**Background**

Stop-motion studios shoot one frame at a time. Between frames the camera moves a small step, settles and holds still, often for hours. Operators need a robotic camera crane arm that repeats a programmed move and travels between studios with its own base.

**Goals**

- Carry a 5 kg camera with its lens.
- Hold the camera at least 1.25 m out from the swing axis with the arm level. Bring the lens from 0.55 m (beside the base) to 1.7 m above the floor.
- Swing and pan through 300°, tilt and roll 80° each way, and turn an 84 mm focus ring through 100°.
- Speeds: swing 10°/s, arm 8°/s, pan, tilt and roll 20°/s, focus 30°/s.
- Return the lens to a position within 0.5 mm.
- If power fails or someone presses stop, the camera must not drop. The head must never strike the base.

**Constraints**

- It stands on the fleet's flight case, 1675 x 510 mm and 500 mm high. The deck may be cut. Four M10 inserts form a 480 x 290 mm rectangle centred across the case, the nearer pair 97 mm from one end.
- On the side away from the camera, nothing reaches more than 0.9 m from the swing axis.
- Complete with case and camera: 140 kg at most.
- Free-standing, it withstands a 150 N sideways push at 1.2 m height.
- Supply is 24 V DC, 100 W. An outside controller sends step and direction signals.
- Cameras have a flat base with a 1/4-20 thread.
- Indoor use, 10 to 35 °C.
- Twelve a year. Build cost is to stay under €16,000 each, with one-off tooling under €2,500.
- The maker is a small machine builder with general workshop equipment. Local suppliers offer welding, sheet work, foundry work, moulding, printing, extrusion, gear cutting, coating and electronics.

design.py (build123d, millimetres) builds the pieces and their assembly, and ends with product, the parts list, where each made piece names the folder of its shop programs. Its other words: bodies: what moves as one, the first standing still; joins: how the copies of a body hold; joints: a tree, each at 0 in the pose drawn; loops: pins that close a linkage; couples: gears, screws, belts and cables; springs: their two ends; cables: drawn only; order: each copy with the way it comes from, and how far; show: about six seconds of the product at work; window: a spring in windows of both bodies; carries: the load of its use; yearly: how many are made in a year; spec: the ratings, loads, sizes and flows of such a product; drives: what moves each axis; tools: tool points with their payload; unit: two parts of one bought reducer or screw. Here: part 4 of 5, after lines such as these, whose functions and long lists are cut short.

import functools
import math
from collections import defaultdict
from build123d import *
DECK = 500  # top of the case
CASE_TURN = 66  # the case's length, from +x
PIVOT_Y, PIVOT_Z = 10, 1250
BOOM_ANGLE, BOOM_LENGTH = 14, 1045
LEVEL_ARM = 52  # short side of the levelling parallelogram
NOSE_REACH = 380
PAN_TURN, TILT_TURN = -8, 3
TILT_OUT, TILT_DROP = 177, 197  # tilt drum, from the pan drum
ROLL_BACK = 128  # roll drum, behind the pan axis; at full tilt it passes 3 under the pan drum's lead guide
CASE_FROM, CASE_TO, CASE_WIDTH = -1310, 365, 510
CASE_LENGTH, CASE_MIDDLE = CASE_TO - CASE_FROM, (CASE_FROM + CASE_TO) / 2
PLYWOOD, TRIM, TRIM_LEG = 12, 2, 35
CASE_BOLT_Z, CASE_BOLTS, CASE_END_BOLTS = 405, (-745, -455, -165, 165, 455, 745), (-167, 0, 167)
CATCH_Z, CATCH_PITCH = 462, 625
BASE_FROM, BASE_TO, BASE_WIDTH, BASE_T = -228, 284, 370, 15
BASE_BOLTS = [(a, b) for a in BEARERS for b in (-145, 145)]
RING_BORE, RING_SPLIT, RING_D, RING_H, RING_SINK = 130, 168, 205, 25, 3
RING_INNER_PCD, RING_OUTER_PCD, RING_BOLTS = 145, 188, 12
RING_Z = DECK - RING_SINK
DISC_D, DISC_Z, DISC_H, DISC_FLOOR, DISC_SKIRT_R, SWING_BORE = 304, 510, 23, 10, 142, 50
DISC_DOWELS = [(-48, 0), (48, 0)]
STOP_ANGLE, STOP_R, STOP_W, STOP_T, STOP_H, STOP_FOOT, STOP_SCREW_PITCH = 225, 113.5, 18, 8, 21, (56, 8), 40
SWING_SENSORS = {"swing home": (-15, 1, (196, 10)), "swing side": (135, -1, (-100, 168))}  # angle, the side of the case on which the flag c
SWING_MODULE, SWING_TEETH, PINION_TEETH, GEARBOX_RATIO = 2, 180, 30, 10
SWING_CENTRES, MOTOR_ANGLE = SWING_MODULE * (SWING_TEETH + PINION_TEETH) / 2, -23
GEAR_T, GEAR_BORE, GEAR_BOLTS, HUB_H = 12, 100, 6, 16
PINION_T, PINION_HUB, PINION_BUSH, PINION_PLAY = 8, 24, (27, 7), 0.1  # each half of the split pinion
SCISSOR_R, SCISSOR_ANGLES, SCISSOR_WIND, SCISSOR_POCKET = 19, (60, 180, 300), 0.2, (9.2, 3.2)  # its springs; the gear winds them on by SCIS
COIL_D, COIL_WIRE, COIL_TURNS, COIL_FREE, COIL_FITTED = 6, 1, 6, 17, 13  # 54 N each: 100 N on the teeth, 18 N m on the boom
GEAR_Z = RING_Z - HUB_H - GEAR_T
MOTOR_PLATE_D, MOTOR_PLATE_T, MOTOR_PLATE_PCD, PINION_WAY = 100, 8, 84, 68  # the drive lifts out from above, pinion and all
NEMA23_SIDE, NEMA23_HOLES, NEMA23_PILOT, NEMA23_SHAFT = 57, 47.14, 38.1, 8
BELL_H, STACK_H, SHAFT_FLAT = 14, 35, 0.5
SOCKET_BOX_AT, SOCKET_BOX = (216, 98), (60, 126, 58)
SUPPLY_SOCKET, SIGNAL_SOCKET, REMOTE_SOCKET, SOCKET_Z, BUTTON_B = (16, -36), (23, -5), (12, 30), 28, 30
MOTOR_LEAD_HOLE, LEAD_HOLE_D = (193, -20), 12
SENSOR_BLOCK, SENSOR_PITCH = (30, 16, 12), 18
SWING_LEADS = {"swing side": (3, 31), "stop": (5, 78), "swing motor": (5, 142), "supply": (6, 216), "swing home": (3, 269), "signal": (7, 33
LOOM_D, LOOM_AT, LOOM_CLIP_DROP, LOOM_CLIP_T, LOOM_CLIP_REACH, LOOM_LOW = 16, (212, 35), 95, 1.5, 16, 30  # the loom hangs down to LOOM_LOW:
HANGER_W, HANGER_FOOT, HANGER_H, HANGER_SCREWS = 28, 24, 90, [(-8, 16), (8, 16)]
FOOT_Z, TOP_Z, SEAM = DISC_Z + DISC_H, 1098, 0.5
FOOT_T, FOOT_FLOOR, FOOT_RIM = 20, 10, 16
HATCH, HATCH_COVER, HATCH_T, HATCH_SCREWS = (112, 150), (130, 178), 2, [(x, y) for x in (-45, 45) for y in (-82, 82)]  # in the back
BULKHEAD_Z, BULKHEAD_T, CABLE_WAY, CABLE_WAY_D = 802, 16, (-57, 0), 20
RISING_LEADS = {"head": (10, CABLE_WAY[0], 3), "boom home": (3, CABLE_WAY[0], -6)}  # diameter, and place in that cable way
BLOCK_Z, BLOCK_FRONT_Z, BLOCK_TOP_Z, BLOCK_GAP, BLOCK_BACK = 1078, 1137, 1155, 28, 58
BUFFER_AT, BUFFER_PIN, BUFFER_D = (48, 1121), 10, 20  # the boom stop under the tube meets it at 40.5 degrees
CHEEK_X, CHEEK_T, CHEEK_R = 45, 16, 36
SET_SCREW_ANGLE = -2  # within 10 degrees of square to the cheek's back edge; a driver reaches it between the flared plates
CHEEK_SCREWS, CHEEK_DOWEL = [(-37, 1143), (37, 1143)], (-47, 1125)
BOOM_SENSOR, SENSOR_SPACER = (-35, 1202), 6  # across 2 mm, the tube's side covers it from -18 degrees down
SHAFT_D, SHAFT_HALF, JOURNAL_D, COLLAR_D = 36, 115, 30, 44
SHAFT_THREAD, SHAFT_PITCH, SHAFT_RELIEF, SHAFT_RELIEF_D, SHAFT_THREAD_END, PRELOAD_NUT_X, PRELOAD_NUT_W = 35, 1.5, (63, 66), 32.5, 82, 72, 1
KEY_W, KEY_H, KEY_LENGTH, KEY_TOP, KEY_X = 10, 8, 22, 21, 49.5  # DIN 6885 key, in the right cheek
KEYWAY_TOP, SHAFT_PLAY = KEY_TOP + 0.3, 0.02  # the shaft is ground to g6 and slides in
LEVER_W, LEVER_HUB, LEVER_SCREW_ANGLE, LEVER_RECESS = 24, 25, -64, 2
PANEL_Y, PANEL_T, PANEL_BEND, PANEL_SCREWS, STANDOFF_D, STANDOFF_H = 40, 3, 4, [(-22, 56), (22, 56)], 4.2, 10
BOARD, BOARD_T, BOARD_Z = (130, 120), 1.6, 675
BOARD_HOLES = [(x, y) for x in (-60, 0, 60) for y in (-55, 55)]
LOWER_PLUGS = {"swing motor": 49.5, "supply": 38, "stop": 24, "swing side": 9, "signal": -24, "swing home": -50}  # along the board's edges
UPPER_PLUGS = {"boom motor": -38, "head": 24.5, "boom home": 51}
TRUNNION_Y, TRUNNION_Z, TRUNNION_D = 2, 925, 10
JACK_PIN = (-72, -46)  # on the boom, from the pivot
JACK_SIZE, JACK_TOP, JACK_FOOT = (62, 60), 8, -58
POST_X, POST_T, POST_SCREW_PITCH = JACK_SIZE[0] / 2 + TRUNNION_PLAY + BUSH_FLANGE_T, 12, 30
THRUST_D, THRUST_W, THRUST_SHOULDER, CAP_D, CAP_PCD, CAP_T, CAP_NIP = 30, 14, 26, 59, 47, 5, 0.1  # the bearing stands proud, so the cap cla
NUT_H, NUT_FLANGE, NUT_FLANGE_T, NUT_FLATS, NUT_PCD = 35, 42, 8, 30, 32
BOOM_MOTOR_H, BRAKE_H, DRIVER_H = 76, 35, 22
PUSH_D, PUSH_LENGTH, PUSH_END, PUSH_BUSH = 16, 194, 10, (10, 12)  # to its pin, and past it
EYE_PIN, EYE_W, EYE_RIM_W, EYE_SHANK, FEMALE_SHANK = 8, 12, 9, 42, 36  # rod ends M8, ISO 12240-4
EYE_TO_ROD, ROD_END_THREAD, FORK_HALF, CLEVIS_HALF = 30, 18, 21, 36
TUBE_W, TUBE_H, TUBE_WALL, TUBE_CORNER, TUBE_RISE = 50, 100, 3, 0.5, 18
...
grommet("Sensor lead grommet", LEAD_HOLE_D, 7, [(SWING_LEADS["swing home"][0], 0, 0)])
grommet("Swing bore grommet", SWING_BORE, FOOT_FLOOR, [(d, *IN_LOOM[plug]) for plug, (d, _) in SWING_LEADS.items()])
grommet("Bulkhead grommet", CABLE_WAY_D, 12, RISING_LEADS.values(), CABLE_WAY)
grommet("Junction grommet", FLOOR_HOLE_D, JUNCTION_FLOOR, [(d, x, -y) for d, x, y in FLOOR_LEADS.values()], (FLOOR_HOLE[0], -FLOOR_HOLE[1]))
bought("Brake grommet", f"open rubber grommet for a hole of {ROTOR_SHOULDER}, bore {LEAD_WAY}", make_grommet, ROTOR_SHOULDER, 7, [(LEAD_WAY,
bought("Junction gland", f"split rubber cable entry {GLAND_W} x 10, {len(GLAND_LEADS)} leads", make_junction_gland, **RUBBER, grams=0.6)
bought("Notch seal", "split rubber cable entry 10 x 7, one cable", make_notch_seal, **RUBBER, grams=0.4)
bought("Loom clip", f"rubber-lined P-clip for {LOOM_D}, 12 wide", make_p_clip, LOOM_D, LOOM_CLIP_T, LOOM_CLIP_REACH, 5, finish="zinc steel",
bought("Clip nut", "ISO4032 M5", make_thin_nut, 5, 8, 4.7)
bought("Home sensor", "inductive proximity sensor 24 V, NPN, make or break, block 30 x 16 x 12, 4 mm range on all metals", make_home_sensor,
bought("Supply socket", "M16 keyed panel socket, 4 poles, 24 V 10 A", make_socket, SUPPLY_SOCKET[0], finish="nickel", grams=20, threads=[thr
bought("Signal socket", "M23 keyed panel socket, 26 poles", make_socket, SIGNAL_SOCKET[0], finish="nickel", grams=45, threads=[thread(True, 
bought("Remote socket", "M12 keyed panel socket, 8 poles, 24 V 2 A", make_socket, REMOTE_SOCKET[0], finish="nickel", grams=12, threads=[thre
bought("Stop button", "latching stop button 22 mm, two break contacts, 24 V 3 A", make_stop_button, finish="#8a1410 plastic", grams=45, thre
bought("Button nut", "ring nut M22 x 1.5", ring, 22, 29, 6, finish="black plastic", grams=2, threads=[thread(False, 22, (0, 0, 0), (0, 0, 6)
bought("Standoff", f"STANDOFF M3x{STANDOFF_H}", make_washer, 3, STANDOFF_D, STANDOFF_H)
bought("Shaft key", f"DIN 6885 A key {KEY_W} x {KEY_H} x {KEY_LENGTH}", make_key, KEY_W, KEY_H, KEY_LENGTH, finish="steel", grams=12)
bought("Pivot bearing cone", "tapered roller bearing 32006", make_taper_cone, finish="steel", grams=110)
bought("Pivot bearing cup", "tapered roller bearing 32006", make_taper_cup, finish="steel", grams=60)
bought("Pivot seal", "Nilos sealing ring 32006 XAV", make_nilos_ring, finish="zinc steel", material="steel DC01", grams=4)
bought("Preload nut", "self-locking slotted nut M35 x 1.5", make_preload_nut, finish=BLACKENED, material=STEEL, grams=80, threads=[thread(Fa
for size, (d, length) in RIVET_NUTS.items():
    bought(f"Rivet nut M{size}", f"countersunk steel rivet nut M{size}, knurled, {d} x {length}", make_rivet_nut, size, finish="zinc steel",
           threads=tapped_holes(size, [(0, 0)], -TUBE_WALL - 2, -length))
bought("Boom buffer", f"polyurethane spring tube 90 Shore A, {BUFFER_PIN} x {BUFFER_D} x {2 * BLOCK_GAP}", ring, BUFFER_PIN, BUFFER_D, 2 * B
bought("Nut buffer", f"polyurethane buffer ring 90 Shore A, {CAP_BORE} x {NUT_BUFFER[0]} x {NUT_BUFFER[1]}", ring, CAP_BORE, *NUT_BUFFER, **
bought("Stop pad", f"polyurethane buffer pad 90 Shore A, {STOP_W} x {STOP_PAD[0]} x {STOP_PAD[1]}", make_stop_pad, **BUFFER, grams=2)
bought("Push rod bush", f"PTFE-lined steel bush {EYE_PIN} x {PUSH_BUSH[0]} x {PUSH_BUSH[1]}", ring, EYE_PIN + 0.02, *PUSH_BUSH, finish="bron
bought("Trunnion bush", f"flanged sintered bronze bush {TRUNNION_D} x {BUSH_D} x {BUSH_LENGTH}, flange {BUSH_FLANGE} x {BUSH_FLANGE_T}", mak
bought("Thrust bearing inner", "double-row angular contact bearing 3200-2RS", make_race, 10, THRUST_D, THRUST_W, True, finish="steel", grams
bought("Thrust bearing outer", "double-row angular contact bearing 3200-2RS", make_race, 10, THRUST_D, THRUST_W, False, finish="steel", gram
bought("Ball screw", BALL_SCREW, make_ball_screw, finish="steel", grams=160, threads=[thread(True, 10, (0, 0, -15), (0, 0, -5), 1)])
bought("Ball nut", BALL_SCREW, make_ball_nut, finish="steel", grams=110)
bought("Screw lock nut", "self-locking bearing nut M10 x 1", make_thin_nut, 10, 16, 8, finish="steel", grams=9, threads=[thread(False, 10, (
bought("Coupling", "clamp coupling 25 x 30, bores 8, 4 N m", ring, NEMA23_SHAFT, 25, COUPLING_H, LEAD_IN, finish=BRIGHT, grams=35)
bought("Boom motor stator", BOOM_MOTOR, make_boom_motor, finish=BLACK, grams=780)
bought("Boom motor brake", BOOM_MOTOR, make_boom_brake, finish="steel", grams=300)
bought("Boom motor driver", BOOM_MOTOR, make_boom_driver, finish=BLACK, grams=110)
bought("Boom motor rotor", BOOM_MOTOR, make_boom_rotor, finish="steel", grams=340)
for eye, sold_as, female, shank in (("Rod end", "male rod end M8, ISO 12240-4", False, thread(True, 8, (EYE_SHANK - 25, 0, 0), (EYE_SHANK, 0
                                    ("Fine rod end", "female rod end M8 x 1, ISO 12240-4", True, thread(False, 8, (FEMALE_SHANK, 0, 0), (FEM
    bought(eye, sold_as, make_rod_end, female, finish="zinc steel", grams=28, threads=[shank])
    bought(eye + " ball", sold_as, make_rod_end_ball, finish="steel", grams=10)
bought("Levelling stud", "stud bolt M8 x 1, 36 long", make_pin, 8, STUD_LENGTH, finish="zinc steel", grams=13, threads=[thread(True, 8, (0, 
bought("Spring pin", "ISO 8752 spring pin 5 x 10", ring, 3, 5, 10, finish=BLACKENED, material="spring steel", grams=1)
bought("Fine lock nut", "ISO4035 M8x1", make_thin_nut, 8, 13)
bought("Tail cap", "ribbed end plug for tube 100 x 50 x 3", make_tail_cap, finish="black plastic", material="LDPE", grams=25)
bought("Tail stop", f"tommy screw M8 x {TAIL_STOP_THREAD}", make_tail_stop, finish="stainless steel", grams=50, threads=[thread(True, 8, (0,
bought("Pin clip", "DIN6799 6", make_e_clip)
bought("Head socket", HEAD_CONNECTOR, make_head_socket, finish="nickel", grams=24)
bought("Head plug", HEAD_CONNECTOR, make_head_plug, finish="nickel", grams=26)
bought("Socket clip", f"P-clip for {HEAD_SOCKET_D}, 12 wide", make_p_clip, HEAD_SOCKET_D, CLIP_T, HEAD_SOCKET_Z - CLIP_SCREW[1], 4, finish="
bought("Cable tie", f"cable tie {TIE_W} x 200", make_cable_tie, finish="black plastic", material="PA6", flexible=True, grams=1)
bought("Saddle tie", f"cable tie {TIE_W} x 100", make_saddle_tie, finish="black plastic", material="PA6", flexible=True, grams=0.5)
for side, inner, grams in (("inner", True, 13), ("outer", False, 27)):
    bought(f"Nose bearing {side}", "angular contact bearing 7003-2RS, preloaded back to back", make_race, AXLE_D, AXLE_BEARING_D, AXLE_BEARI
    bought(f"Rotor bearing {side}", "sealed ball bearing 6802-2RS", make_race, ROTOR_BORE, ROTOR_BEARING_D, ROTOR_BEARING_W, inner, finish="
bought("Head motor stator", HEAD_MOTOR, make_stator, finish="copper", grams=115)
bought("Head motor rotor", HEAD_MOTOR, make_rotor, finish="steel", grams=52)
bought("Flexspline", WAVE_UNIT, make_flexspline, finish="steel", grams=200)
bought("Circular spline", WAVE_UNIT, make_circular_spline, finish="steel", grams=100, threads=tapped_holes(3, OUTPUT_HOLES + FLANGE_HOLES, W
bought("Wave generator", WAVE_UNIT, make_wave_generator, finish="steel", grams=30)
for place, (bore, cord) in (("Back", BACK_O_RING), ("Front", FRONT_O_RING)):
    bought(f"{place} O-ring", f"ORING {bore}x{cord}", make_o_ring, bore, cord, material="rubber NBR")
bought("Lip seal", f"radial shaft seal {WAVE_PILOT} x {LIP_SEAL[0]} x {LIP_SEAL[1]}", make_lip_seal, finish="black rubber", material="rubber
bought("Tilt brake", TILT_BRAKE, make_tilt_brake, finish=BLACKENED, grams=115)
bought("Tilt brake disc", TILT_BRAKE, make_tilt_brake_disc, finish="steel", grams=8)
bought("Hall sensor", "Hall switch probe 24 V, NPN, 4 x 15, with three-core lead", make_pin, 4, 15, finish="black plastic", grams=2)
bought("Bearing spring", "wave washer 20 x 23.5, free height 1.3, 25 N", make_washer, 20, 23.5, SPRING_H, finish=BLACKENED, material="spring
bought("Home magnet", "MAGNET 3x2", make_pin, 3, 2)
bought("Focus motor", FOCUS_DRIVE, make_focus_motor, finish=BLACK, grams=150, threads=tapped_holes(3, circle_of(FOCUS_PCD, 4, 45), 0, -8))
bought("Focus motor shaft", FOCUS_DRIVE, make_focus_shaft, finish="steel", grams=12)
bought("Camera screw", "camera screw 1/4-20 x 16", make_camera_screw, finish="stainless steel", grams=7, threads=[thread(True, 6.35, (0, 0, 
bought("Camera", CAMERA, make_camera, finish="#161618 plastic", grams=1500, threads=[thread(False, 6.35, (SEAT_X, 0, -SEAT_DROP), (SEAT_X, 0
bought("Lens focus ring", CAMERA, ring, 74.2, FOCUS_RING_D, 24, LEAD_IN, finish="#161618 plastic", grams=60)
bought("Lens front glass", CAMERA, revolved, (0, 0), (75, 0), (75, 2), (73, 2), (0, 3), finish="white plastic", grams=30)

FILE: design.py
# ================================================================ Where the pieces lie, in the order of assembly

WORLD = Location()
CASE = Rot(0, 0, CASE_TURN)
BASE = CASE * Pos(0, 0, DECK)
DRIVE = BASE * Pos(*MOTOR_AT)
MESH = Rot(0, 0, MOTOR_ANGLE + 180 + 180 / PINION_TEETH)  # a gap of the pinion faces a tooth of the gear
PINION = DRIVE * MESH * Pos(0, 0, PINION_Z)
COILS = [PINION * Rot(0, 0, angle) * Pos(SCISSOR_R, -COIL_FITTED / 2) * Rot(-90, 0, 0) for angle in SCISSOR_ANGLES]
SOCKETS = BASE * Pos(*SOCKET_BOX_AT)
LOOM = CASE * Rot(0, 0, math.degrees(math.atan2(LOOM_AT[1], LOOM_AT[0])))  # the loom hangs in its xz plane
LOOM_CLIP = BASE * Plane((*LOOM_AT, -LOOM_CLIP_DROP), (0, -1, 0), (0, 0, -1)).location
FOOT = Pos(0, 0, FOOT_Z)
REAR = FOOT * Rot(0, 0, 180)  # the rear shell and the driver board face +y
PANEL = REAR * Pos(0, PANEL_Y, FOOT_FLOOR)
DRIVERS = REAR * Pos(0, PANEL_Y + PANEL_T - STANDOFF_H, BOARD_Z - FOOT_Z) * Rot(90, 0, 0)
PIVOT = Pos(0, PIVOT_Y, PIVOT_Z)
BOOM = PIVOT * Rot(-BOOM_ANGLE, 0, 0)
CLEVIS = BOOM * Pos(0, *JACK_PIN)
TRUNNION = Pos(0, TRUNNION_Y, TRUNNION_Z)
JACK_LINE = CLEVIS.position - TRUNNION.position
JACK = TRUNNION * Rot(math.degrees(math.atan2(-JACK_LINE.Y, JACK_LINE.Z)), 0, 0)
NUT = JACK * Pos(0, 0, JACK_LINE.length - PUSH_LENGTH)
LEVEL = PIVOT * Pos(0, 0, LEVEL_ARM) * Rot(90 - BOOM_ANGLE, 0, 0)  # z along the levelling rod
NOSE = Pos((BOOM * Pos(0, -BOOM_LENGTH, 0)).position)
CONNECTOR = NOSE * Pos(-FORK_HALF - CLIP_T - HEAD_SOCKET_D / 2, HEAD_SOCKET_Y, HEAD_SOCKET_Z) * Rot(90, 0, 0)  # z toward the head
PAN_MOUNT = NOSE * Pos(0, -NOSE_REACH, PAN_PLATE_Z - OUTPUT_Z)
PAN = PAN_MOUNT * Rot(0, 0, PAN_TURN)
SPIRAL = NOSE * Pos(0, -NOSE_REACH, PAN_PLATE_Z + PAN_PLATE_T)
SPOOL = SPIRAL * Rot(0, 0, 180 + 90 * SPIRAL_QUARTERS + SPOOL_NOSE)
PAN_GUIDE = PAN * Rot(0, 0, PAN_LEAD_ANGLE - 90)
JUNCTION_AT = PAN * Plane((-DRUM_D / 2, JUNCTION_Y, JUNCTION_Z), (0, -1, 0), (-1, 0, 0)).location
TILT = PAN * Pos(0, TILT_OUT, -TILT_DROP) * Rot(90, 0, 0)
TILTED = TILT * Rot(0, 0, -TILT_TURN)
CENTRE = PAN * Pos(0, 0, -TILT_DROP) * Rot(0, TILT_TURN, 0)
ROLL = CENTRE * Pos(-ROLL_BACK, 0, 0) * Rot(0, 90, 0)
CAMERA_SEAT = CENTRE * Pos(SEAT_X, 0, -SEAT_DROP)
LENS = CENTRE * LENS_AXIS
FOCUS = CENTRE * Pos(FOCUS_BRACKET_X, *FOCUS_AT) * Rot(0, 90, 0)
X, Y, Z = Vector(1, 0, 0), Vector(0, 1, 0), Vector(0, 0, 1)
FLIP, ACROSS = Rot(180, 0, 0), Rot(0, 90, 0)

PLACES, BODIES, JOINS, STEPS = defaultdict(list), defaultdict(list), [], [[]]


def point(frame, at=(0, 0, 0)):
    return [round(v, 4) for v in (frame * Pos(*at)).position]


def heading(frame, way):
    return [round(v, 6) for v in ((frame * Pos(*way)).position - frame.position).normalized()]


def lay(piece, body, frame, *places):
    """Copies of a piece on a body; returns their names."""
    names = []
    for place in places or [WORLD]:
        PLACES[piece].append(frame * place)
        names.append(f"{piece}-{len(PLACES[piece])}")
    BODIES[body] += names
    return names


def put(names, frame=None, way=None, travel=None, **how):
    """One step of the assembly: the copies come from that way."""
    STEPS[-1].append({"put": list(names), **({"from": heading(frame, way), "travel": travel} if frame else {}), **how})
    return names


def drive_in(piece, body, frame, places):
    """Screws or pins, each along its own axis."""
    names, by_way = lay(piece, body, frame, *places), defaultdict(list)
    for name, place in zip(names, places):
        by_way[tuple(heading(frame * place, Z))].append(name)
    for way, some in by_way.items():
        put(some, WORLD, way, MAKERS[piece].args[-1] + 12)
    return names


def aside():
    """Starts a group that is built on the bench."""
    STEPS.append([])


def bring(name, frame=None, way=None, travel=None, **how):
    """Ends that group, and puts it in."""
    steps = STEPS.pop()
    STEPS[-1].append({"group": name, "steps": steps})
    put(["@" + name], frame, way, travel, **how)


def join(how, copies, *others):
    JOINS.extend([copy, other, how] for copy in copies for other in others)
    return copies


def bearing(kind, place, inner_body, outer_body):
    return lay(kind + " inner", inner_body, place) + lay(kind + " outer", outer_body, place)


def rod_end(kind, place, body, pin_body):
    """place: z along the shank, x along the pin."""
    eye = place * Rot(0, -90, 0)
    return lay(kind, body, eye) + lay(kind + " ball", pin_body, eye)


def pin_eye(body, frame, clip_way):
    """The pin of an eye from +x, and its clip."""
    put(lay("Eye pin", body, frame * ACROSS * Pos(0, 0, FORK_HALF)), frame, X, 90)
    put(lay("Pin clip", body, frame * ACROSS * Pos(0, 0, -FORK_HALF - 0.85) * Rot(0, 0, 0 if clip_way > 0 else 180)), frame, Z * clip_way, 20)


def build_case():
    sides = [CASE * Plane((CASE_MIDDLE, way * (CASE_WIDTH / 2 - TRIM), 0), (-way, 0, 0), (0, way, 0)).location for way in (-1, 1)]
    ends = [CASE * Plane((CASE_MIDDLE + way * (CASE_LENGTH / 2 - TRIM), 0, 0), (0, way, 0), (way, 0, 0)).location for way in (-1, 1)]
    put(lay("Case shell", "base", CASE) + lay("Case trim", "base", CASE)
        + lay("Case catch", "base", WORLD, *(side * Pos(k * CATCH_PITCH, CATCH_Z) for side in sides for k in (-1, 0, 1)))
        + lay("Case bolt", "base", WORLD, *(wall * Pos(at, CASE_BOLT_Z) for walls, row in ((sides, CASE_BOLTS), (ends, CASE_END_BOLTS)) for wall in walls for at in row)))


def build_base():
    aside()
    put(lay("Base plate", "base", BASE))
    for piece, holes in (("Motor lead grommet", [MOTOR_LEAD_HOLE]), ("Sensor lead grommet", SENSOR_LEAD_HOLES)):
        join("press", put(lay(piece, "base", BASE, *at_height(-BASE_T, holes, -1)), BASE, -Z, 15), "Base plate-1")
    put(lay("Slewing ring outer", "base", CASE * Pos(0, 0, RING_Z)) + lay("Slewing ring inner", "pedestal", Pos(0, 0, RING_Z)), BASE, Z, 40)
    drive_in(cap(6, 30), "base", CASE, at_height(RING_Z + RING_H - 6.5, RING_OUTER_HOLES))
    aside()
    put(lay("Socket box", "base", SOCKETS))
    for piece, (_, b) in (("Supply socket", SUPPLY_SOCKET), ("Signal socket", SIGNAL_SOCKET), ("Remote socket", REMOTE_SOCKET)):
        put(lay(piece, "base", SOCKETS, *on_side(SOCKET_BOX[0] / 2, [(b, SOCKET_Z)])), SOCKETS, X, 25)
    put(lay("Stop button", "base", SOCKETS * Pos(0, BUTTON_B, SOCKET_BOX[2])), SOCKETS, Z, 50)
    put(lay("Button nut", "base", SOCKETS * Pos(0, BUTTON_B, SOCKET_BOX[2] - 12)), SOCKETS, -Z, 60)
    bring("socket box", BASE, Z, 200)
    drive_in(sunk(4, 25), "base", BASE, at_height(-BASE_T, BOX_SCREWS, -1))
    put(lay("Gear hub", "pedestal", Pos(0, 0, RING_Z - HUB_H) * Rot(0, 0, 15)), BASE, -Z, 50)
    put(lay("Swing gear", "pedestal", Pos(0, 0, GEAR_Z) * Rot(0, 0, 15)), BASE, -Z, 30)
    drive_in(cap(6, 40), "pedestal", WORLD, at_height(GEAR_Z, circle_of(RING_INNER_PCD, GEAR_BOLTS, 15), -1))
    stop, hanger = BASE * STOP_PLACE, BASE * HANGER_PLACE
    put(lay("Swing stop", "base", stop), BASE, Z, 40)
    drive_in(sunk(6, 20), "base", stop, at_height(STOP_FOOT[1], STOP_SCREWS))
    join("glue", put(lay("Stop pad", "base", stop, *(Rot(0, 0, angle) * Pos(STOP_T / 2, 0, STOP_H) for angle in (0, 180))), BASE, Z, 25), "Swing stop-1")
    for place in SENSOR_PLACES.values():
        put(lay("Home sensor", "base", BASE * place), BASE, Z, 40)
        drive_in(cap(3, 16), "base", BASE * place, at_height(SENSOR_BLOCK[2] - 4, SENSOR_SCREWS))
    put(lay("Loom hanger", "base", hanger), BASE, -Z, 40)
    drive_in(cap(5, 12), "base", hanger, at_height(PANEL_T, HANGER_SCREWS))
    put(lay("Loom clip", "base", LOOM_CLIP), LOOM_CLIP, -X, 20)
    drive_in(cap(5, 12), "base", LOOM_CLIP, on_side(LOOM_D / 2 - LOOM_CLIP_T, [(-LOOM_CLIP_REACH, 0)], -1))
    put(lay("Clip nut", "base", LOOM_CLIP, *on_side(LOOM_D / 2 + LOOM_CLIP_T + PANEL_T, [(-LOOM_CLIP_REACH, 0)])), LOOM_CLIP, X, 20)
    bring("base", BASE, Z, 130)
    drive_in(sunk(10, 40), "base", BASE, at_height(0, BASE_BOLTS))
    aside()
    put(lay("Swing disc", "pedestal", Pos(0, 0, DISC_Z)))
    join("press", drive_in(dowel(6, 16), "pedestal", WORLD, at_height(FOOT_Z - 8, DISC_DOWELS)), "Swing disc-1")
    bring("disc", WORLD, Z, 200)


def build_swing_drive():
    """Built on the bench, and lowered into mesh with the loose half of the pinion wound on."""
    keyed = Rot(0, 0, SCISSOR_TURN)
    aside()
    put(lay("Motor plate", "base", DRIVE))
    put(lay("Swing gearbox", "base", DRIVE) + lay("Swing gearbox adapter", "base", DRIVE) + lay("Adapter plug", "base", DRIVE * ADAPTER_PLUG_AT) + lay("Swing gearbox output", "swing pinion", DRIVE * MESH * keyed)
        + lay("Swing motor bell", "base", DRIVE, Pos(0, 0, MOTOR_Z), Pos(0, 0, MOTOR_Z + BELL_H + STACK_H)) + lay("Swing motor stator", "base", DRIVE * Pos(0, 0, MOTOR_Z + BELL_H))
        + lay("Swing motor socket", "base", DRIVE * Plane((0, NEMA23_SIDE / 2, MOTOR_LEAD_Z), -X, Y).location) + lay("Swing motor brake", "base", DRIVE * Pos(0, 0, SWING_BRAKE_Z) * FLIP)
        + lay("Swing motor rotor", "swing rotor", DRIVE * Rot(0, 0, 45)), BASE, Z, 50)
    drive_in(sunk(5, 16), "base", DRIVE, at_height(-MOTOR_PLATE_T, GEARBOX_SCREWS, -1))
    put(lay("Swing pinion", "swing pinion", PINION * keyed), BASE, -Z, 25)
    put(lay("Pinion spring", "swing pinion", WORLD, *COILS), BASE, -Z, 20)
    aside()
    put(lay("Loose pinion", "loose pinion", PINION * keyed.inverse() * Pos(0, 0, PINION_PLAY / 2 - PINION_T)))
    join("press", put(lay("Pinion bush", "loose pinion", PINION * Pos(0, 0, -(PINION_T + PINION_BUSH[1]) / 2)), BASE, Z, 15), "Loose pinion-1")
    bring("loose pinion", BASE, -Z, 20)
    put(lay("Pinion washer", "swing pinion", PINION * Pos(0, 0, -PINION_T - 2)), BASE, -Z, 20)
    drive_in(cap(5, 12), "swing pinion", PINION, at_height(-PINION_T - 2, [(0, 0)], -1))
    bring("swing drive", BASE, Z, 60)
    drive_in(sunk(5, 16), "base", DRIVE, at_height(0, MOTOR_PLATE_SCREWS))

def build_jack():
    aside()
    put(lay("Jack housing", "jack", JACK))
    join("press", put(lay(dowel(TRUNNION_D, 20), "jack", JACK, *on_side(JACK_SIZE[0] / 2 - 11, [(0, 0)])), JACK, X, 20)
         + put(lay(dowel(TRUNNION_D, 20), "jack", JACK, *on_side(11 - JACK_SIZE[0] / 2, [(0, 0)], -1)), JACK, -X, 20), "Jack housing-1")
    aside()
    put(lay("Ball screw", "jack screw", JACK) + lay("Ball nut", "push rod", NUT))
    aside()
    put(lay("Jack cap", "jack", JACK * Pos(0, 0, JACK_TOP)))
    join("glue", put(lay("Nut buffer", "jack", JACK * Pos(0, 0, JACK_TOP + CAP_T)), JACK, Z, 10), "Jack cap-1")
    bring("jack cap", JACK, -Z, 55)
    put(bearing("Thrust bearing", JACK * Pos(0, 0, JACK_TOP - THRUST_W), "jack screw", "jack"), JACK, -Z, 45)
    put(lay("Screw lock nut", "jack screw", JACK * Pos(0, 0, JACK_TOP - THRUST_W - 8)), JACK, -Z, 30)
    bring("ball screw", JACK, Z, 50)
    drive_in(sunk(4, 12), "jack", JACK, at_height(JACK_TOP + CAP_T, CAP_SCREWS))
    put(lay("Coupling", "jack screw", JACK * Pos(0, 0, COUPLING_Z)), JACK, -Z, 50)
    motor = JACK * Pos(0, 0, JACK_FOOT)
    put(lay("Boom motor stator", "jack", motor) + lay("Boom motor brake", "jack", motor * Pos(0, 0, -BOOM_MOTOR_H)) + lay("Boom motor driver", "jack", motor * Pos(0, 0, -BOOM_MOTOR_H - BRAKE_H))
        + lay("Boom motor rotor", "jack screw", motor), JACK, -Z, 35)
    join("clamp", ["Coupling-1"], "Ball screw-1", "Boom motor rotor-1")
    drive_in(cap(5, 12), "jack", motor, at_height(-5, MOTOR_SCREWS, -1))
    aside()
    put(lay("Push rod", "push rod", NUT))
    join("press", put(lay("Push rod bush", "push rod", NUT, *on_side(-PUSH_BUSH[1] / 2, [(0, PUSH_LENGTH)])), JACK, X, 20), "Push rod-1")
    bring("push rod", JACK, Z, 80)
    drive_in(cap(4, 16), "push rod", NUT, at_height(-NUT_FLANGE_T, NUT_SCREWS, -1))
    for way in (1, -1):
        post = TRUNNION * Rot(0, 0, 90 - 90 * way) * Pos(POST_X, 0, 0)
        aside()
        names = put(lay("Trunnion post", "pedestal", post))
        join("press", put(lay("Trunnion bush", "pedestal", post * ACROSS), post, -X, 20), *names)
        bring(f"post {1 + (way < 0)}", post, X, 25)
    put(lay("Bulkhead", "pedestal", FOOT), JACK, -Z, 125)
    drive_in(cap(6, 30), "pedestal", WORLD, at_height(BULKHEAD_Z, POST_SCREWS, -1))
    join("press", put(lay("Bulkhead grommet", "pedestal", Pos(*CABLE_WAY, BULKHEAD_Z + BULKHEAD_T)), WORLD, Z, 20), "Bulkhead-1")


def build_pedestal():
    put(lay("Foot plate", "pedestal", FOOT), WORLD, Z, 170)
    drive_in(cap(6, 30), "pedestal", FOOT, at_height(FOOT_FLOOR, RING_INNER_HOLES))
    join("press", put(lay("Swing bore grommet", "pedestal", LOOM * Pos(0, 0, FOOT_Z + FOOT_FLOOR)), WORLD, Z, 30), "Foot plate-1")
    aside()
    put(lay("Board panel", "pedestal", PANEL))
    join("press", put(lay("Standoff", "pedestal", DRIVERS, *at_height(-STANDOFF_H, BOARD_HOLES)), DRIVERS, -Z, 20), "Board panel-1")
    put(lay("Driver board", "pedestal", DRIVERS), DRIVERS, Z, 30)
    drive_in(cap(3, 6), "pedestal", DRIVERS, at_height(BOARD_T, BOARD_HOLES))
    bring("drivers", WORLD, Z, 160)
    drive_in(cap(5, 12), "pedestal", REAR, at_height(FOOT_FLOOR + PANEL_T, PANEL_SCREWS))
    build_jack()
    put(lay("Head block", "pedestal", FOOT), path=[[0, -10, 0], [180 * v for v in heading(JACK, Z)]])
    for way, piece, place in ((1, "Front shell", FOOT), (-1, "Rear shell", REAR)):
        put(lay(piece, "pedestal", place), WORLD, X * way, 220)
        for row in (1, 2):
            drive_in(sunk(4, 12), "pedestal", FOOT, shell_screws(row, faces=((way, 0), (0, -way))))
    bring("tower", WORLD, Z, 230)
    drive_in(sunk(4, 12), "pedestal", FOOT, shell_screws(0))
    hatch = REAR * HATCH_FACE.location
    put(lay("Hatch cover", "pedestal", hatch), hatch, Z, 20)
    drive_in(button(4, 6), "pedestal", hatch, at_height(HATCH_T, HATCH_SCREWS))
    put(lay("Boom buffer", "pedestal", WORLD, *on_side(-BLOCK_GAP, [BUFFER_AT])), WORLD, Y, 40)
    join("press", drive_in(dowel(BUFFER_PIN, 80), "pedestal", WORLD, on_side(-40, [BUFFER_AT])), "Head block-1", "Boom buffer-1")
    for way, piece in ((1, "Right cheek"), (-1, "Left cheek")):
        cheek = PIVOT * Pos(way * CHEEK_X, 0, 0)
        join("press", drive_in(dowel(8, 25), "pedestal", cheek, on_side(-way * 11, from_pivot([CHEEK_DOWEL]), way)), "Head block-1")
        aside()
        put(lay(piece, "pedestal", cheek))
        if way < 0:
            put(lay("Sensor spacer", "pedestal", cheek, *on_side(0, BOOM_SENSOR_SCREWS)), WORLD, X, 15)
            put(lay("Home sensor", "pedestal", cheek * on_side(SENSOR_SPACER, from_pivot([BOOM_SENSOR]))[0]), WORLD, X, 20)
            drive_in(cap(3, 20), "pedestal", cheek, on_side(SENSOR_SPACER + SENSOR_BLOCK[2] - 4, BOOM_SENSOR_SCREWS))
        bring(piece.lower(), WORLD, X * way, 60)
        drive_in(sunk(8, 30), "pedestal", cheek, on_side(way * CHEEK_T, from_pivot(CHEEK_SCREWS), way))


def build_boom():
    aside()
    put(lay("Boom tube", "boom", BOOM))
    aside()
    put(lay("Levelling rod", "levelling rod", LEVEL * Pos(0, 0, EYE_TO_ROD)))
    put(rod_end("Rod end", LEVEL, "levelling rod", "pedestal"), LEVEL, -Z, 25)  # the nuts at the front keep the rod from turning on it
    front = LEVEL * Pos(0, 0, BOOM_LENGTH) * FLIP
    put(lay("Levelling stud", "levelling rod", front * Pos(0, 0, STUD_FROM)), front, -Z, 25)
    for z in (NOSE_EYE_TO_ROD - 4, FEMALE_SHANK):
        put(lay("Fine lock nut", "levelling rod", front * Pos(0, 0, z)), front, -Z, 30)
    put(rod_end("Fine rod end", front, "levelling rod", "nose"), front, -Z, 25)
    put(lay("Anchor lever", "pedestal", PIVOT), WORLD, -Z, 40)
    join("press", drive_in(dowel(EYE_PIN, 40), "pedestal", PIVOT, on_side(-20, [(0, LEVEL_ARM)])), "Anchor lever-1")  # H7/m6 may come out a sliding fit; the tube's walls keep it in
    bring("levelling link", path=[[4 * v for v in heading(BOOM, -Z)], [(TUBE_TO + BOOM_LENGTH + 50) * v for v in heading(BOOM, Y)]])
    for way in (1, -1):
        join("press", put(lay("Lever guide", "boom", BOOM, *on_side(way * TUBE_W / 2, [(0, 0)], way)), WORLD, X * way, 25), "Boom tube-1")
    for size, places in RIVET_PLACES.items():
        join("crimp", drive_in(f"Rivet nut M{size}", "boom", BOOM, places), "Boom tube-1")
    for piece, z, way, screws in (("Upper plate", TUBE_TOP, 1, UPPER_SCREWS), ("Lower plate", TUBE_BOTTOM, -1, LOWER_SCREWS)):
        put(lay(piece, "boom", BOOM * Pos(0, 0, z)), BOOM, Z * way, 30)
        drive_in(sunk(5, 20), "boom", BOOM, at_height(z + way * PLATE_T, screws, way))
    put(lay("Clevis", "boom", CLEVIS), BOOM, -Z, 30)
    drive_in(sunk(5, 20), "boom", BOOM, at_height(TUBE_BOTTOM - PLATE_T, pairs(CLEVIS_ROWS), -1))
    put(lay("Cable saddle", "boom", BOOM), path=[[19 * v for v in heading(BOOM, Y)], [50 * v for v in heading(BOOM, -Z)]])
    drive_in(button(4, 10), "boom", BOOM, SADDLE_SCREW)
    join("tie", put(lay("Saddle tie", "boom", BOOM * SADDLE_TIE), in_place="tied"), "Cable saddle-1")
    put(lay("Boom stop", "boom", BOOM), BOOM, -Z, 40)
    drive_in(sunk(5, 45), "boom", BOOM, at_height(TUBE_BOTTOM - BOOM_STOP[2], BOOM_STOP_SCREWS, -1))
    put(lay("Nose sleeve", "boom", BOOM), BOOM, -Y, 200)
    drive_in(sunk(5, 20), "boom", BOOM, at_height(SLEEVE_TOP, pairs(NOSE_ROWS)))
    for way in (1, -1):
        join("press", drive_in("Spring pin", "boom", BOOM, on_side(way * (TUBE_W / 2 - TUBE_WALL), SLEEVE_PINS, way)), "Nose sleeve-1", "Boom tube-1")
    join("press", put(lay("Tail cap", "boom", BOOM * Pos(0, TUBE_TO, TUBE_RISE) * Rot(-90, 0, 0)), BOOM, Y, 25), "Boom tube-1")
    bring("boom", BOOM, Z, 200)
    shaft = PIVOT * Rot(0, -90, 0)
    aside()
    put(lay("Pivot shaft", "pedestal", shaft))
    put(lay("Shaft key", "pedestal", PIVOT * Pos(KEY_X, 0, KEY_TOP - KEY_H)), WORLD, Z, 15)
    bring("pivot shaft", WORLD, X, 260)
    drive_in(grub(8, 16), "pedestal", PIVOT, [radial(way * (CHEEK_X + CHEEK_T / 2), (SHAFT_D - SHAFT_PLAY) / 2 + 16, SET_SCREW_ANGLE) for way in (1, -1)])
    cross_bolt = PIVOT * radial(0, LEVER_HUB, LEVER_SCREW_ANGLE)
    put(lay(sunk(8, 55), "pedestal", cross_bolt), cross_bolt, Z, 240)
    pin_eye("boom", CLEVIS, -1)
    put(lay("Preload nut", "pedestal", shaft * Pos(0, 0, PRELOAD_NUT_X)), shaft, Z, 60)  # run back at first; when the side cheeks are fast, it is turned out until the bearings drag by 1 N m
    put(lay("Pivot spacer", "pedestal", shaft * Pos(0, 0, PRELOAD_NUT_X + PRELOAD_NUT_W)), shaft, Z, 45)
    for way, piece in ((1, "Right side cheek"), (-1, "Left side cheek")):
        out = PIVOT * Rot(0, 90 * way, 0) * Pos(0, 0, SIDE_X)
        put(lay("Pivot seal", "pedestal", out), out, Z, 30)
        put(lay("Pivot bearing cone", "pedestal", out), out, Z, 30)
        aside()
        cheek = put(lay(piece, "boom", BOOM * Pos(way * SIDE_X, 0, 0)))
        join("press", put(lay("Pivot bearing cup", "boom", out), out, -Z, 25), *cheek)
        bring(piece.lower(), out, Z, 35)
        join("press", drive_in(dowel(6, 20), "boom", BOOM, at_height(TUBE_TOP + PLATE_T - 20, [at for at in SIDE_PLATE_DOWELS if at[0] * way > 0])), *cheek)
    for z, way in ((TUBE_TOP + PLATE_T, 1), (TUBE_BOTTOM - PLATE_T, -1)):
        drive_in(sunk(6, 20), "boom", BOOM, at_height(z, SIDE_PLATE_SCREWS, way))


def build_nose():
    aside()
    put(lay("Nose plate", "nose", NOSE * Pos(0, 0, NOSE_Z)))
    put(lay("Pan plate", "nose", NOSE * Pos(0, 0, PAN_PLATE_Z)), NOSE, Z, 20)
    drive_in(sunk(5, 20), "nose", NOSE, at_height(NOSE_Z, pairs(LAP_SCREWS, LAP_X), -1))
    for way, piece in ((1, "Right rib"), (-1, "Left rib")):
        aside()
        rib = put(lay(piece, "nose", NOSE * Pos(way * RIB_X, 0, 0)))
        join("press", put(lay("Eye bush", "nose", NOSE, *on_side(way * RIB_X, [(0, LEVEL_ARM)], -way)), NOSE, -X * way, 20), *rib)
        bring(piece.lower(), NOSE, X * way, 60)
        out, seat_x = NOSE * Rot(0, 90 * way, 0), RIB_X + RIB_T - AXLE_BEARING_W
        if way > 0:
            put(lay("Rib spacer", "nose", out), out, -Z, 30)
        else:
            put(lay("Axle sleeve", "boom", out * Pos(0, 0, -seat_x)), out, Z, 50)
        join("press", put(bearing("Nose bearing", out * Pos(0, 0, seat_x), "boom", "nose"), out, Z, 50)[1:], *rib)
    drive_in(sunk(5, 25), "nose", NOSE, at_height(NOSE_Z, pairs(RIB_SCREWS, RIB_MIDDLE), -1))
    drive_in(sunk(5, 30), "nose", NOSE, at_height(NOSE_Z, pairs(LAP_SCREWS, RIB_MIDDLE), -1))
    bring("nose", BOOM, -Y, 100)
    put(lay("Nose axle", "boom", NOSE * ACROSS), NOSE, X, 100)
    for way in (1, -1):
        put(lay("Axle cap", "boom", NOSE, *on_side(way * SLEEVE_W / 2, [(0, 0)], way)), NOSE, X * way, 30)
        drive_in(sunk(6, 20), "boom", NOSE, on_side(way * (SLEEVE_W / 2 + AXLE_CAP_T), [(0, 0)], way))
    pin_eye("nose", NOSE * Pos(0, 0, LEVEL_ARM), 1)
    aside()
    put(lay("Head socket", "nose", CONNECTOR) + lay("Head plug", "nose", CONNECTOR))
    join("clamp", put(lay("Socket clip", "nose", CONNECTOR * Pos(0, 0, HEAD_SOCKET_Y - CLIP_SCREW[0])), CONNECTOR, -Z, 40), "Head socket-1")
    bring("head connector", NOSE, -X, 40)
    drive_in(button(4, 10), "nose", NOSE, on_side(-FORK_HALF - 2 * CLIP_T, [CLIP_SCREW], -1))


def build_drum(axis, frame, body, output, output_body):
    """One head drive; output: where its flange lies. The tilt drive has a brake, the others a lead guide."""
    rotor, braked, panning = axis + " rotor", axis == "tilt", axis == "pan"
    rotor_shaft = "Tilt rotor shaft" if braked else "Rotor shaft"
    drum, = put(lay("Drum", body, frame))
    join("press", drive_in(dowel(3, 10), body, frame, at_height(DRUM_FRONT + STOP_PIN_PROUD - 10, STOP_PINS[:1] if panning else STOP_PINS)), drum)
    front = put(bearing("Rotor bearing", frame * Pos(0, 0, ROTOR_BEARINGS[1]), rotor, body), frame, -Z, 35)
    join("glue", put(lay("Head motor stator", body, frame), frame, -Z, 25), drum)
    shaft, = put(lay(rotor_shaft, rotor, frame), frame, Z, 60)
    join("glue", put(lay("Head motor rotor", rotor, frame), frame, -Z, 35), shaft)
    back = put(bearing("Rotor bearing", frame * Pos(0, 0, ROTOR_BEARINGS[0]), rotor, body), frame, -Z, 20)
    join("press", [front[0], back[0]], shaft)
    join("press", [front[1]], drum)
    join("glue", put(lay("Notch seal", body, frame), frame, -Z, 15), drum)
    aside()
    put(lay("Drum cover", body, frame * Rot(0, 0, 180 * panning)))
    put(lay("Bearing spring", body, frame * Pos(0, 0, SPRING_Z)), frame, Z, 15)
    bring(axis + " cover", frame, -Z, 20)
    drive_in(sunk(3, 12), body, frame, at_height(COVER_BACK, COVER_HOLES, -1))
    if braked:
        brake = frame * Pos(0, 0, TILT_BRAKE_Z)
        put(lay("Tilt brake", body, brake) + lay("Tilt brake disc", rotor, brake), frame, -Z, 20)
        drive_in(cap(3, 20), body, brake, at_height(-TILT_BRAKE_H, TILT_BRAKE_HOLES, -1))
        join("press", put(lay("Brake grommet", body, brake, *at_height(-TILT_BRAKE_H, [(0, 0)], -1)), frame, -Z, 15), "Tilt brake-1")
    else:
        guide = PAN_GUIDE if panning else frame
        aside()
        names = put(lay("Lead guide", body, guide))
        if panning:
            join("glue", put(lay("Pan cable tube", body, SPOOL * Pos(0, 0, GUIDE_SEAT_Z - OUTPUT_Z - PAN_PLATE_T)), frame, Z, 15), *names)
        bring(axis + " guide", frame, -Z, 70)
        drive_in(button(3, 8), body, guide, at_height(TILT_BRAKE_Z - GUIDE_FLANGE_T, TILT_BRAKE_HOLES, -1))
    aside()
    put(lay("Flexspline", body, frame) + lay("Circular spline", output_body, output) + lay("Wave generator", rotor, frame))
    put(lay("Back O-ring", body, frame * Pos(0, 0, WAVE_Z + (1 - SQUEEZE) * BACK_O_RING[1] / 2)), frame, -Z, 10)
    put(lay("Front O-ring", output_body, output * Pos(0, 0, WAVE_FACE - (1 - SQUEEZE) * FRONT_O_RING[1] / 2)), frame, Z, 10)
    bring(axis + " reducer", frame, Z, 35)
    drive_in(button(3, 20), body, frame, at_height(WAVE_Z + WAVE_RING_H, WAVE_OUTER_HOLES))
    drive_in(button(3, 10), rotor, frame, at_height(WAVE_HUB_Z + WAVE_HUB_T, HUB_HOLES))
    join("glue", put(lay("Hall sensor", body, frame * Pos(*HALL_AT, DRUM_FRONT - 15)), frame, Z, 25), drum)
    aside()
    flange, = put(lay("Pan flange" if panning else "Output flange", output_body, output))
    join("glue", put(lay("Home magnet", output_body, output * Pos(*MAGNET_AT, FLANGE_UNDER)), frame, -Z, 10), flange)
    join("press", put(lay("Lip seal", output_body, output * Pos(0, 0, LIP_SEAL_Z)), frame, -Z, 15), flange)
    if not panning:
        join("glue", put(lay("Tilt cable tube" if braked else "Cable tube", output_body, output * Pos(0, 0, CABLE_TUBE_FRONT) * FLIP), frame, Z, 80), flange)
    bring(axis + " flange", frame, Z, 70)
    drive_in(sunk(3, 12), output_body, output, at_height(OUTPUT_Z, FLANGE_HOLES))
    return drum


def output_screws(body, frame):
    drive_in(cap(3, 20), body, frame, at_height(OUTPUT_Z + OUTPUT_GRIP, OUTPUT_HOLES))


def lug_screws(body, frame):
    drive_in(cap(4, 20), body, frame, at_height(4.5 - LUG_T / 2, LUG_SCREWS, -1))


def build_head():
    aside()
    pan_drum = build_drum("pan", PAN, "pan", PAN_MOUNT * Rot(0, 0, PAN_FLANGE), "nose")
    put(lay("Junction box", "pan", JUNCTION_AT), JUNCTION_AT, Z, 20)
    drive_in(sunk(3, 8), "pan", JUNCTION_AT, at_height(JUNCTION_FLOOR, JUNCTION_FLOOR_HOLES))
    join("press", put(lay("Junction grommet", "pan", JUNCTION_AT, *at_height(0, [FLOOR_HOLE], -1)), JUNCTION_AT, -Z, 8), "Junction box-1")
    put(lay("Junction board", "pan", JUNCTION_AT * Pos(0, 0, JUNCTION_BOARD_Z)), JUNCTION_AT, Z, 30)
    drive_in(cap(3, 6), "pan", JUNCTION_AT, at_height(JUNCTION_BOARD_Z + BOARD_T, JUNCTION_BOARD_HOLES))
    put(lay("Junction gland", "pan", JUNCTION_AT), JUNCTION_AT, Z, 15)
    put(lay("Junction lid", "pan", JUNCTION_AT * Pos(0, 0, JUNCTION[2])), JUNCTION_AT, Z, 10)
    drive_in(button(3, 8), "pan", JUNCTION_AT, at_height(JUNCTION[2] + JUNCTION_LID_T, JUNCTION_LID_HOLES))
    bring("pan drive", PAN, -Z, 30)
    output_screws("nose", PAN_MOUNT * Rot(0, 0, PAN_FLANGE))
    put(lay("Lead spool", "pan", SPOOL), SPIRAL, Z, 20)
    put(lay("Spiral casing", "nose", SPIRAL), SPIRAL, Z, 25)
    drive_in(button(3, 8), "nose", SPIRAL, at_height(CASING_EAR, CASING_SCREWS))
    aside()
    tilt_drum = build_drum("tilt", TILT, "pan", TILTED, "tilt")
    tubes = put(lay("Pan tube", "pan", PAN, *(Plane((x * ARM_PITCH / 2, TUBE_SEAT, 0), Y, -X).location for x in (-1, 1))), PAN, Z, 45)
    join("clamp", tubes, pan_drum, tilt_drum)
    lug_screws("pan", TILT)
    put(lay("Tilt bracket", "tilt", TILTED), TILT, Z, 20)
    output_screws("tilt", TILTED)
    bring("tilt drive", PAN, Y, 45)
    lug_screws("pan", PAN)
    join("tie", put(lay("Cable tie", "pan", PAN, Pos(0, TIE_OUT, 0) * Rot(90, 0, 0), Pos(0, TILT_OUT, -TIE_DROP)), in_place="tied"), "Pan tube-1", "Pan tube-2")
    aside()
    roll_drum = build_drum("roll", ROLL, "tilt", ROLL, "roll")
    tubes = put(lay("Tilt tube", "tilt", CENTRE, *(Plane((DRUM_D / 2, TILT_OUT - BRACKET_Z, z * ARM_PITCH / 2), -X, Z).location for z in (-1, 1))), CENTRE, Y, 45)
    join("clamp", tubes, "Tilt bracket-1", roll_drum)
    lug_screws("tilt", ROLL)
    put(lay("Rod block", "roll", ROLL), ROLL, Z, 20)
    output_screws("roll", ROLL)
    bring("roll drive", CENTRE, -X, 100)
    drive_in(cap(4, 20), "tilt", TILTED, at_height(BRACKET_Z + LUG_T / 2 - 4.5, BRACKET_SCREWS))


def build_cradle():
    rods = put(lay("Lens rod", "roll", CENTRE, *on_side(ROD_BACK + 0.5, [(y * ROD_PITCH / 2, -ROD_DROP) for y in (-1, 1)])), CENTRE, X, 170)
    drive_in(cap(4, 20), "roll", ROLL, on_side(ROD_DROP + 11, [(y, OUTPUT_Z + ROD_BLOCK_T / 2) for y in SEAT_SCREWS]))
    aside()
    put(lay("Camera plate", "roll", CAMERA_SEAT))
    put(lay("Camera", "roll", CENTRE) + lay("Lens focus ring", "focus ring", LENS * Pos(0, 0, 18)) + lay("Lens front glass", "roll", LENS * Pos(0, 0, LENS_FRONT - 3)), CENTRE, Z, 20)
    put(lay("Camera screw", "roll", CAMERA_SEAT, *at_height(SEAT_DROP - ROD_DROP + SLIT / 2, [(0, 0)], -1)), CENTRE, -Z, 40)
    bring("camera", CENTRE, X, 170)
    drive_in(cap(4, 25), "roll", CAMERA_SEAT, at_height(-SEAT[2], [(0, y) for y in SEAT_SCREWS], -1))
    aside()
    bracket = CENTRE * Pos(FOCUS_BRACKET_X, 0, 0)
    put(lay("Focus bracket", "roll", bracket))
    shaft = FOCUS * Rot(0, 0, 90 + FOCUS_ANGLE + 180 / FOCUS_TEETH)
    put(lay("Focus motor", "roll", FOCUS) + lay("Focus motor shaft", "focus pinion", shaft), CENTRE, -X, 40)
    drive_in(sunk(3, 16), "roll", bracket, on_side(FOCUS_BRACKET_T, FOCUS_SCREWS))
    pinion = shaft * Pos(0, 0, FOCUS_GEAR_X - FOCUS_BRACKET_X)
    put(lay("Focus pinion", "focus pinion", pinion), CENTRE, X, 25)
    drive_in(grub(3, 5), "focus pinion", pinion, hub_screws(FOCUS_SHAFT + 10 - 2 * SHAFT_FLAT, (0,)))
    bring("focus drive", CENTRE, X, 120)
    drive_in(cap(4, 20), "roll", bracket, [facing((FOCUS_BRACKET_T / 2, ROD_PITCH / 2 - 11, FOCUS_CLAMP_Z), -Y)])
    wheel = LENS * Pos(0, 0, FOCUS_GEAR_X) * Rot(0, 0, 90 + FOCUS_ANGLE)
    put(lay("Lens gear", "focus ring", wheel), CENTRE, X, 60)
    drive_in(grub(3, 5), "focus ring", wheel, hub_screws(FOCUS_RING_D + 10, LENS_SCREW_ANGLES))
    join("clamp", rods, "Rod block-1", "Camera plate-1")
    join("clamp", rods[1:], "Focus bracket-1")


def build_weight():
    put(lay("Tail stop", "boom", BOOM, *at_height(TUBE_BOTTOM, [(0, TAIL_STOP_Y)], -1)), BOOM, -Z, 60)
    aside()
    put(lay("Right weight", "boom", BOOM * Pos(WEIGHT_SLOT, 0, 0)))
    put(lay("Weight bridge", "boom", BOOM) + lay("Weight keel", "boom", BOOM), BOOM, -X, 20)
    put(lay("Left weight", "boom", BOOM * Pos(-WEIGHT_SLOT, 0, 0)), BOOM, -X, 20)
    drive_in(sunk(10, 140), "boom", BOOM, on_side(-WEIGHT_HALF, WEIGHT_TIES, -1))
    bring("counterweight", BOOM, Y, 310)
    put(lay("Weight gib", "boom", BOOM * Pos(0, 0, TUBE_TOP)), BOOM, Y, 250)
    drive_in(cap(10, 30), "boom", BOOM, at_height(TUBE_TOP + GIB_T - GIB_RECESS + 30, CLAMP_SCREWS))
    drive_in(cap(10, 25), "boom", BOOM, at_height(KEEL_Z, [(0, WEIGHT_KEEPER)], -1))  # the keeper: with both clamp screws and the gib out, it still reaches through the tube's slot and holds the weight on


for build in (build_case, build_base, build_swing_drive, build_pedestal, build_boom, build_nose, build_head, build_cradle, build_weight):
    build()


# ================================================================ Cables

def cable(d, *corners, bend=None):
    """A cable round corners (body, point, radius), bent as gently as their spacing lets it; bend: for corners without a radius."""
    bodies, points, radii = zip(*corners)
    legs = [b - a for a, b in zip(points, points[1:])]
    turns = [0, *(math.tan(math.radians(a.get_angle(b)) / 2) for a, b in zip(legs, legs[1:])), 0]
    room = [leg.length / (a + b + 1e-9) for leg, a, b in zip(legs, turns, turns[1:])]
    reach = [0, *(turn * min(r or bend or 4 * d, a, b) for turn, r, a, b in zip(turns[1:], radii[1:], room, room[1:])), 0]
    through = []
    for k, leg in enumerate(legs):
        way, straight = leg.normalized(), leg.length - reach[k] - reach[k + 1]
        stations = [(bodies[k], points[k] + way * reach[k]), (bodies[k + 1], points[k + 1] - way * reach[k + 1])]
        for body, at in stations if straight > 2 else stations[k == len(legs) - 1:][:1]:
            if not through or (at - Vector(through[-1][1])).length > 1:
                through.append([body, [round(v, 2) for v in at], [round(v, 4) for v in way]])
    return {"d": d, "finish": "black rubber", "through": through}


def via(body, frame, *points, radius=None):
    return [(body, (frame * Pos(*at)).position, radius) for at in points]


PLUG_Y, PLUG_REACH = STANDOFF_H + BOARD_T + 4 - PANEL_Y - PANEL_T, BOARD[1] / 2 + 1

def swing_lead(plug, over, *start):
    """From start to so far over the loom's clip, down the case and up again in a loop that takes the twist, and through the swing bore to the driver board."""
    (u, v), span, clip, x = IN_LOOM[plug], math.hypot(*LOOM_AT), DECK - LOOM_CLIP_DROP, -LOWER_PLUGS[plug]
    rise = FOOT_Z + 28 + (LOOM * Pos(u, v)).position.Y
    return cable(SWING_LEADS[plug][0], *start, *via("base", LOOM, (span - u, v, clip + over)), *via("base", LOOM, (span - u, v, LOOM_LOW + u), (u, v, LOOM_LOW + u), radius=span / 2),
                 *via("pedestal", LOOM, (u, v, FOOT_Z - 2), (u, v, rise)), *via("pedestal", WORLD, (x, PLUG_Y, FOOT_Z + 62), (x, PLUG_Y, BOARD_Z - PLUG_REACH)))


def from_socket(plug, b, depth, over):
    return swing_lead(plug, over, *via("base", SOCKETS, (SOCKET_BOX[0] / 2 - 14, b, SOCKET_Z), (-6, b, SOCKET_Z), (-6, b, -depth)))


def from_sensor(plug, depth, over):
    end, hole = SENSOR_BLOCK[0] / 2, SWING_SENSORS[plug][2]
    return swing_lead(plug, over, *via("base", BASE * SENSOR_PLACES[plug], (end, 0, 5), (end + 12, 0, 5)), *via("base", BASE, (*hole, 5), (*hole, -depth)))


def from_board(plug, rise=14):
    return via("pedestal", WORLD, *((-UPPER_PLUGS[plug], PLUG_Y, BOARD_Z + PLUG_REACH + z) for z in (0, rise)))


def through_bulkhead(plug, to):
    return from_board(plug, 23) + via("pedestal", WORLD, *((*RISING_LEADS[plug][1:], z) for z in (780, to)))


def from_junction(plug, hang):
    """From its plug, out of the junction box's notch, to so far under the pan drum's middle."""
    d, x, z = GLAND_LEADS[plug]
    a, b = JUNCTION_PLUGS.get(plug, (x, 0))  # the head's four leads share the long plug
    return via("pan", JUNCTION_AT, (a, b, JUNCTION_PLUG_Z), (x, min(b, -4), z), (x, -JUNCTION_Z - hang, z), radius=3.1 * d)


def pan_lead(plug, drum_lead):
    """From its plug, through the junction box's floor, and under the lug to the pan drum's notch."""
    d, x, y = FLOOR_LEADS[plug]
    return cable(d, *via("pan", JUNCTION_AT, (*JUNCTION_PLUGS[plug], JUNCTION_PLUG_Z), (x, y, JUNCTION_PLUG_Z + 2), (x, y, -10)), *drum_lead, bend=3.2 * d)


def to_stator(body, frame, out, radius=None):
    """From so far out along the lug, through a drum's notch."""
    return via(body, frame, (LEAD_X, out, LEAD_Z), (LEAD_X, STATOR_D / 2, LEAD_Z), radius=radius)


def to_hall(body, frame, out, radius=None):
    return via(body, frame, (0, out, LEAD_Z - 3), radius=radius) + via(body, frame, (*HALL_AT, LEAD_Z - 3), (*HALL_AT, DRUM_FRONT - 15), radius=6.1)


def head_lead(k):
    """From the head plug into the casing, round the spiral and the spool, down the cable tube beside the other three, and by the lead guide into the junction box."""
    z, half, upper, side = SPOOL_FLOOR + HEAD_LEAD_PITCH * (k + 0.5), HEAD_LEAD_PITCH / 2, k // 2, (-1) ** k
    inlet, left = SPIRAL_R - HEAD_LEAD_D / 2, lambda quarter: 1 - quarter / SPIRAL_QUARTERS
    wound = (HEAD_LEAD_PITCH + 0.1) * SPIRAL_QUARTERS / 4
    r = lambda quarter: ON_SPOOL + wound * left(quarter) + (inlet - ON_SPOOL - wound) * left(quarter) ** 3
    spiral = [corner for q in range(SPIRAL_QUARTERS) for corner in via("nose", SPIRAL * Rot(0, 0, 90 * q), (-r(q), -r(q + 1), z), radius=SPIRAL_R)]
    nose, reach = Vector(*polar(ON_SPOOL - SPOOL_BEND, -SPOOL_NOSE), z), SPOOL_BEND / math.cos(math.radians(90 + SPOOL_NOSE) / 4)
    channel = [nose + Vector(polar(reach, 90 - (90 + SPOOL_NOSE) * share)) for share in (0.75, 0.25)]
    flat = GUIDE_FLOOR - HEAD_LEAD_PITCH * (1.5 - upper)
    return cable(HEAD_LEAD_D, *via("nose", CONNECTOR, *((side * half, (2 * upper - 1) * half, HEAD_PLUG_L + out) for out in (0, 12))), *via("nose", SPIRAL, (-inlet, CASING_SNOUT + 14, z), radius=30), *spiral,
                 *via("pan", SPOOL, *channel, ((1 - 2 * upper) * half, side * half, z)), *via("pan", PAN_GUIDE, (side * half, (2 * upper - 1) * half, flat), (side * half, GUIDE_FLANGE / 2 + 3, flat)),
                 *from_junction(f"head {(3, 1, 4, 2)[k]}", 40)[::-1], bend=SPOOL_BEND)


def hanging(plug, hang, x, y=0):
    """From the junction box, outside the roll drum's sweep, and through the lower tie between the pan tubes."""
    return from_junction(plug, hang) + via("pan", PAN, (x, TIE_OUT, -40), radius=120) + via("pan", PAN, (x, TILT_OUT + y, 22 - TIE_DROP), (x, TILT_OUT + y, -18 - TIE_DROP), radius=30)


def through_tilt(x, y, out, bow=0):
    """Down behind the tilt brake, through the cable tube, and round to between the tilt tubes."""
    return via("pan", TILT, (x + bow, 60 + bow, -out - bow / 2), radius=60) + via("pan", TILT, (x, y, -out), radius=13) + via("tilt", TILTED, (x, y, BETWEEN_TUBES), radius=10)


def through_roll(x):
    """From between the tilt tubes, over the roll drum's cover and through its lead guide, and out in front of the rod block."""
    under = GUIDE_FLOOR - 1.2
    return via("tilt", ROLL, (x, ROLL_LUG_OUT, -18), radius=35) + via("tilt", ROLL, (x, 62, -18), (x, 46, under), (x, 1, under)) + via("roll", ROLL, (x, 1, ROD_BLOCK_FRONT + 2.5))


def over_saddle():
    """The head cable, from where it is tied on to the tube's floor."""
    (y, z), reach = SADDLE_AT, SADDLE_R / math.cos(math.radians(SADDLE_TIE_ANGLE / 2))
    corners = [polar(reach, SADDLE_TIE_ANGLE + way * SADDLE_TIE_ANGLE / 2) for way in (-1, 1)]
    return via("boom", BOOM, *((0, y + a, z + b) for a, b in corners), (0, SADDLE_REACH - 10, z + SADDLE_R), (0, SADDLE_REACH - 40, ON_TUBE_FLOOR), radius=SADDLE_R)


BETWEEN_TUBES, ROD_BLOCK_FRONT = BRACKET_Z + LUG_T / 2 + 12, OUTPUT_Z + ROD_BLOCK_T
ROLL_LUG_OUT = TILT_OUT - BETWEEN_TUBES
BUTTON_AT = (SOCKET_BOX_AT[0], SOCKET_BOX_AT[1] + BUTTON_B)
SENSOR_X = SENSOR_SPACER + SENSOR_BLOCK[2] / 2 - CHEEK_X
BOOM_DRIVER_Z, ON_TUBE_FLOOR, BRAKE_LEAD_Z = JACK_FOOT - BOOM_MOTOR_H - BRAKE_H - DRIVER_H / 2, TUBE_BOTTOM + TUBE_WALL + 5.5, TILT_BRAKE_Z - 9
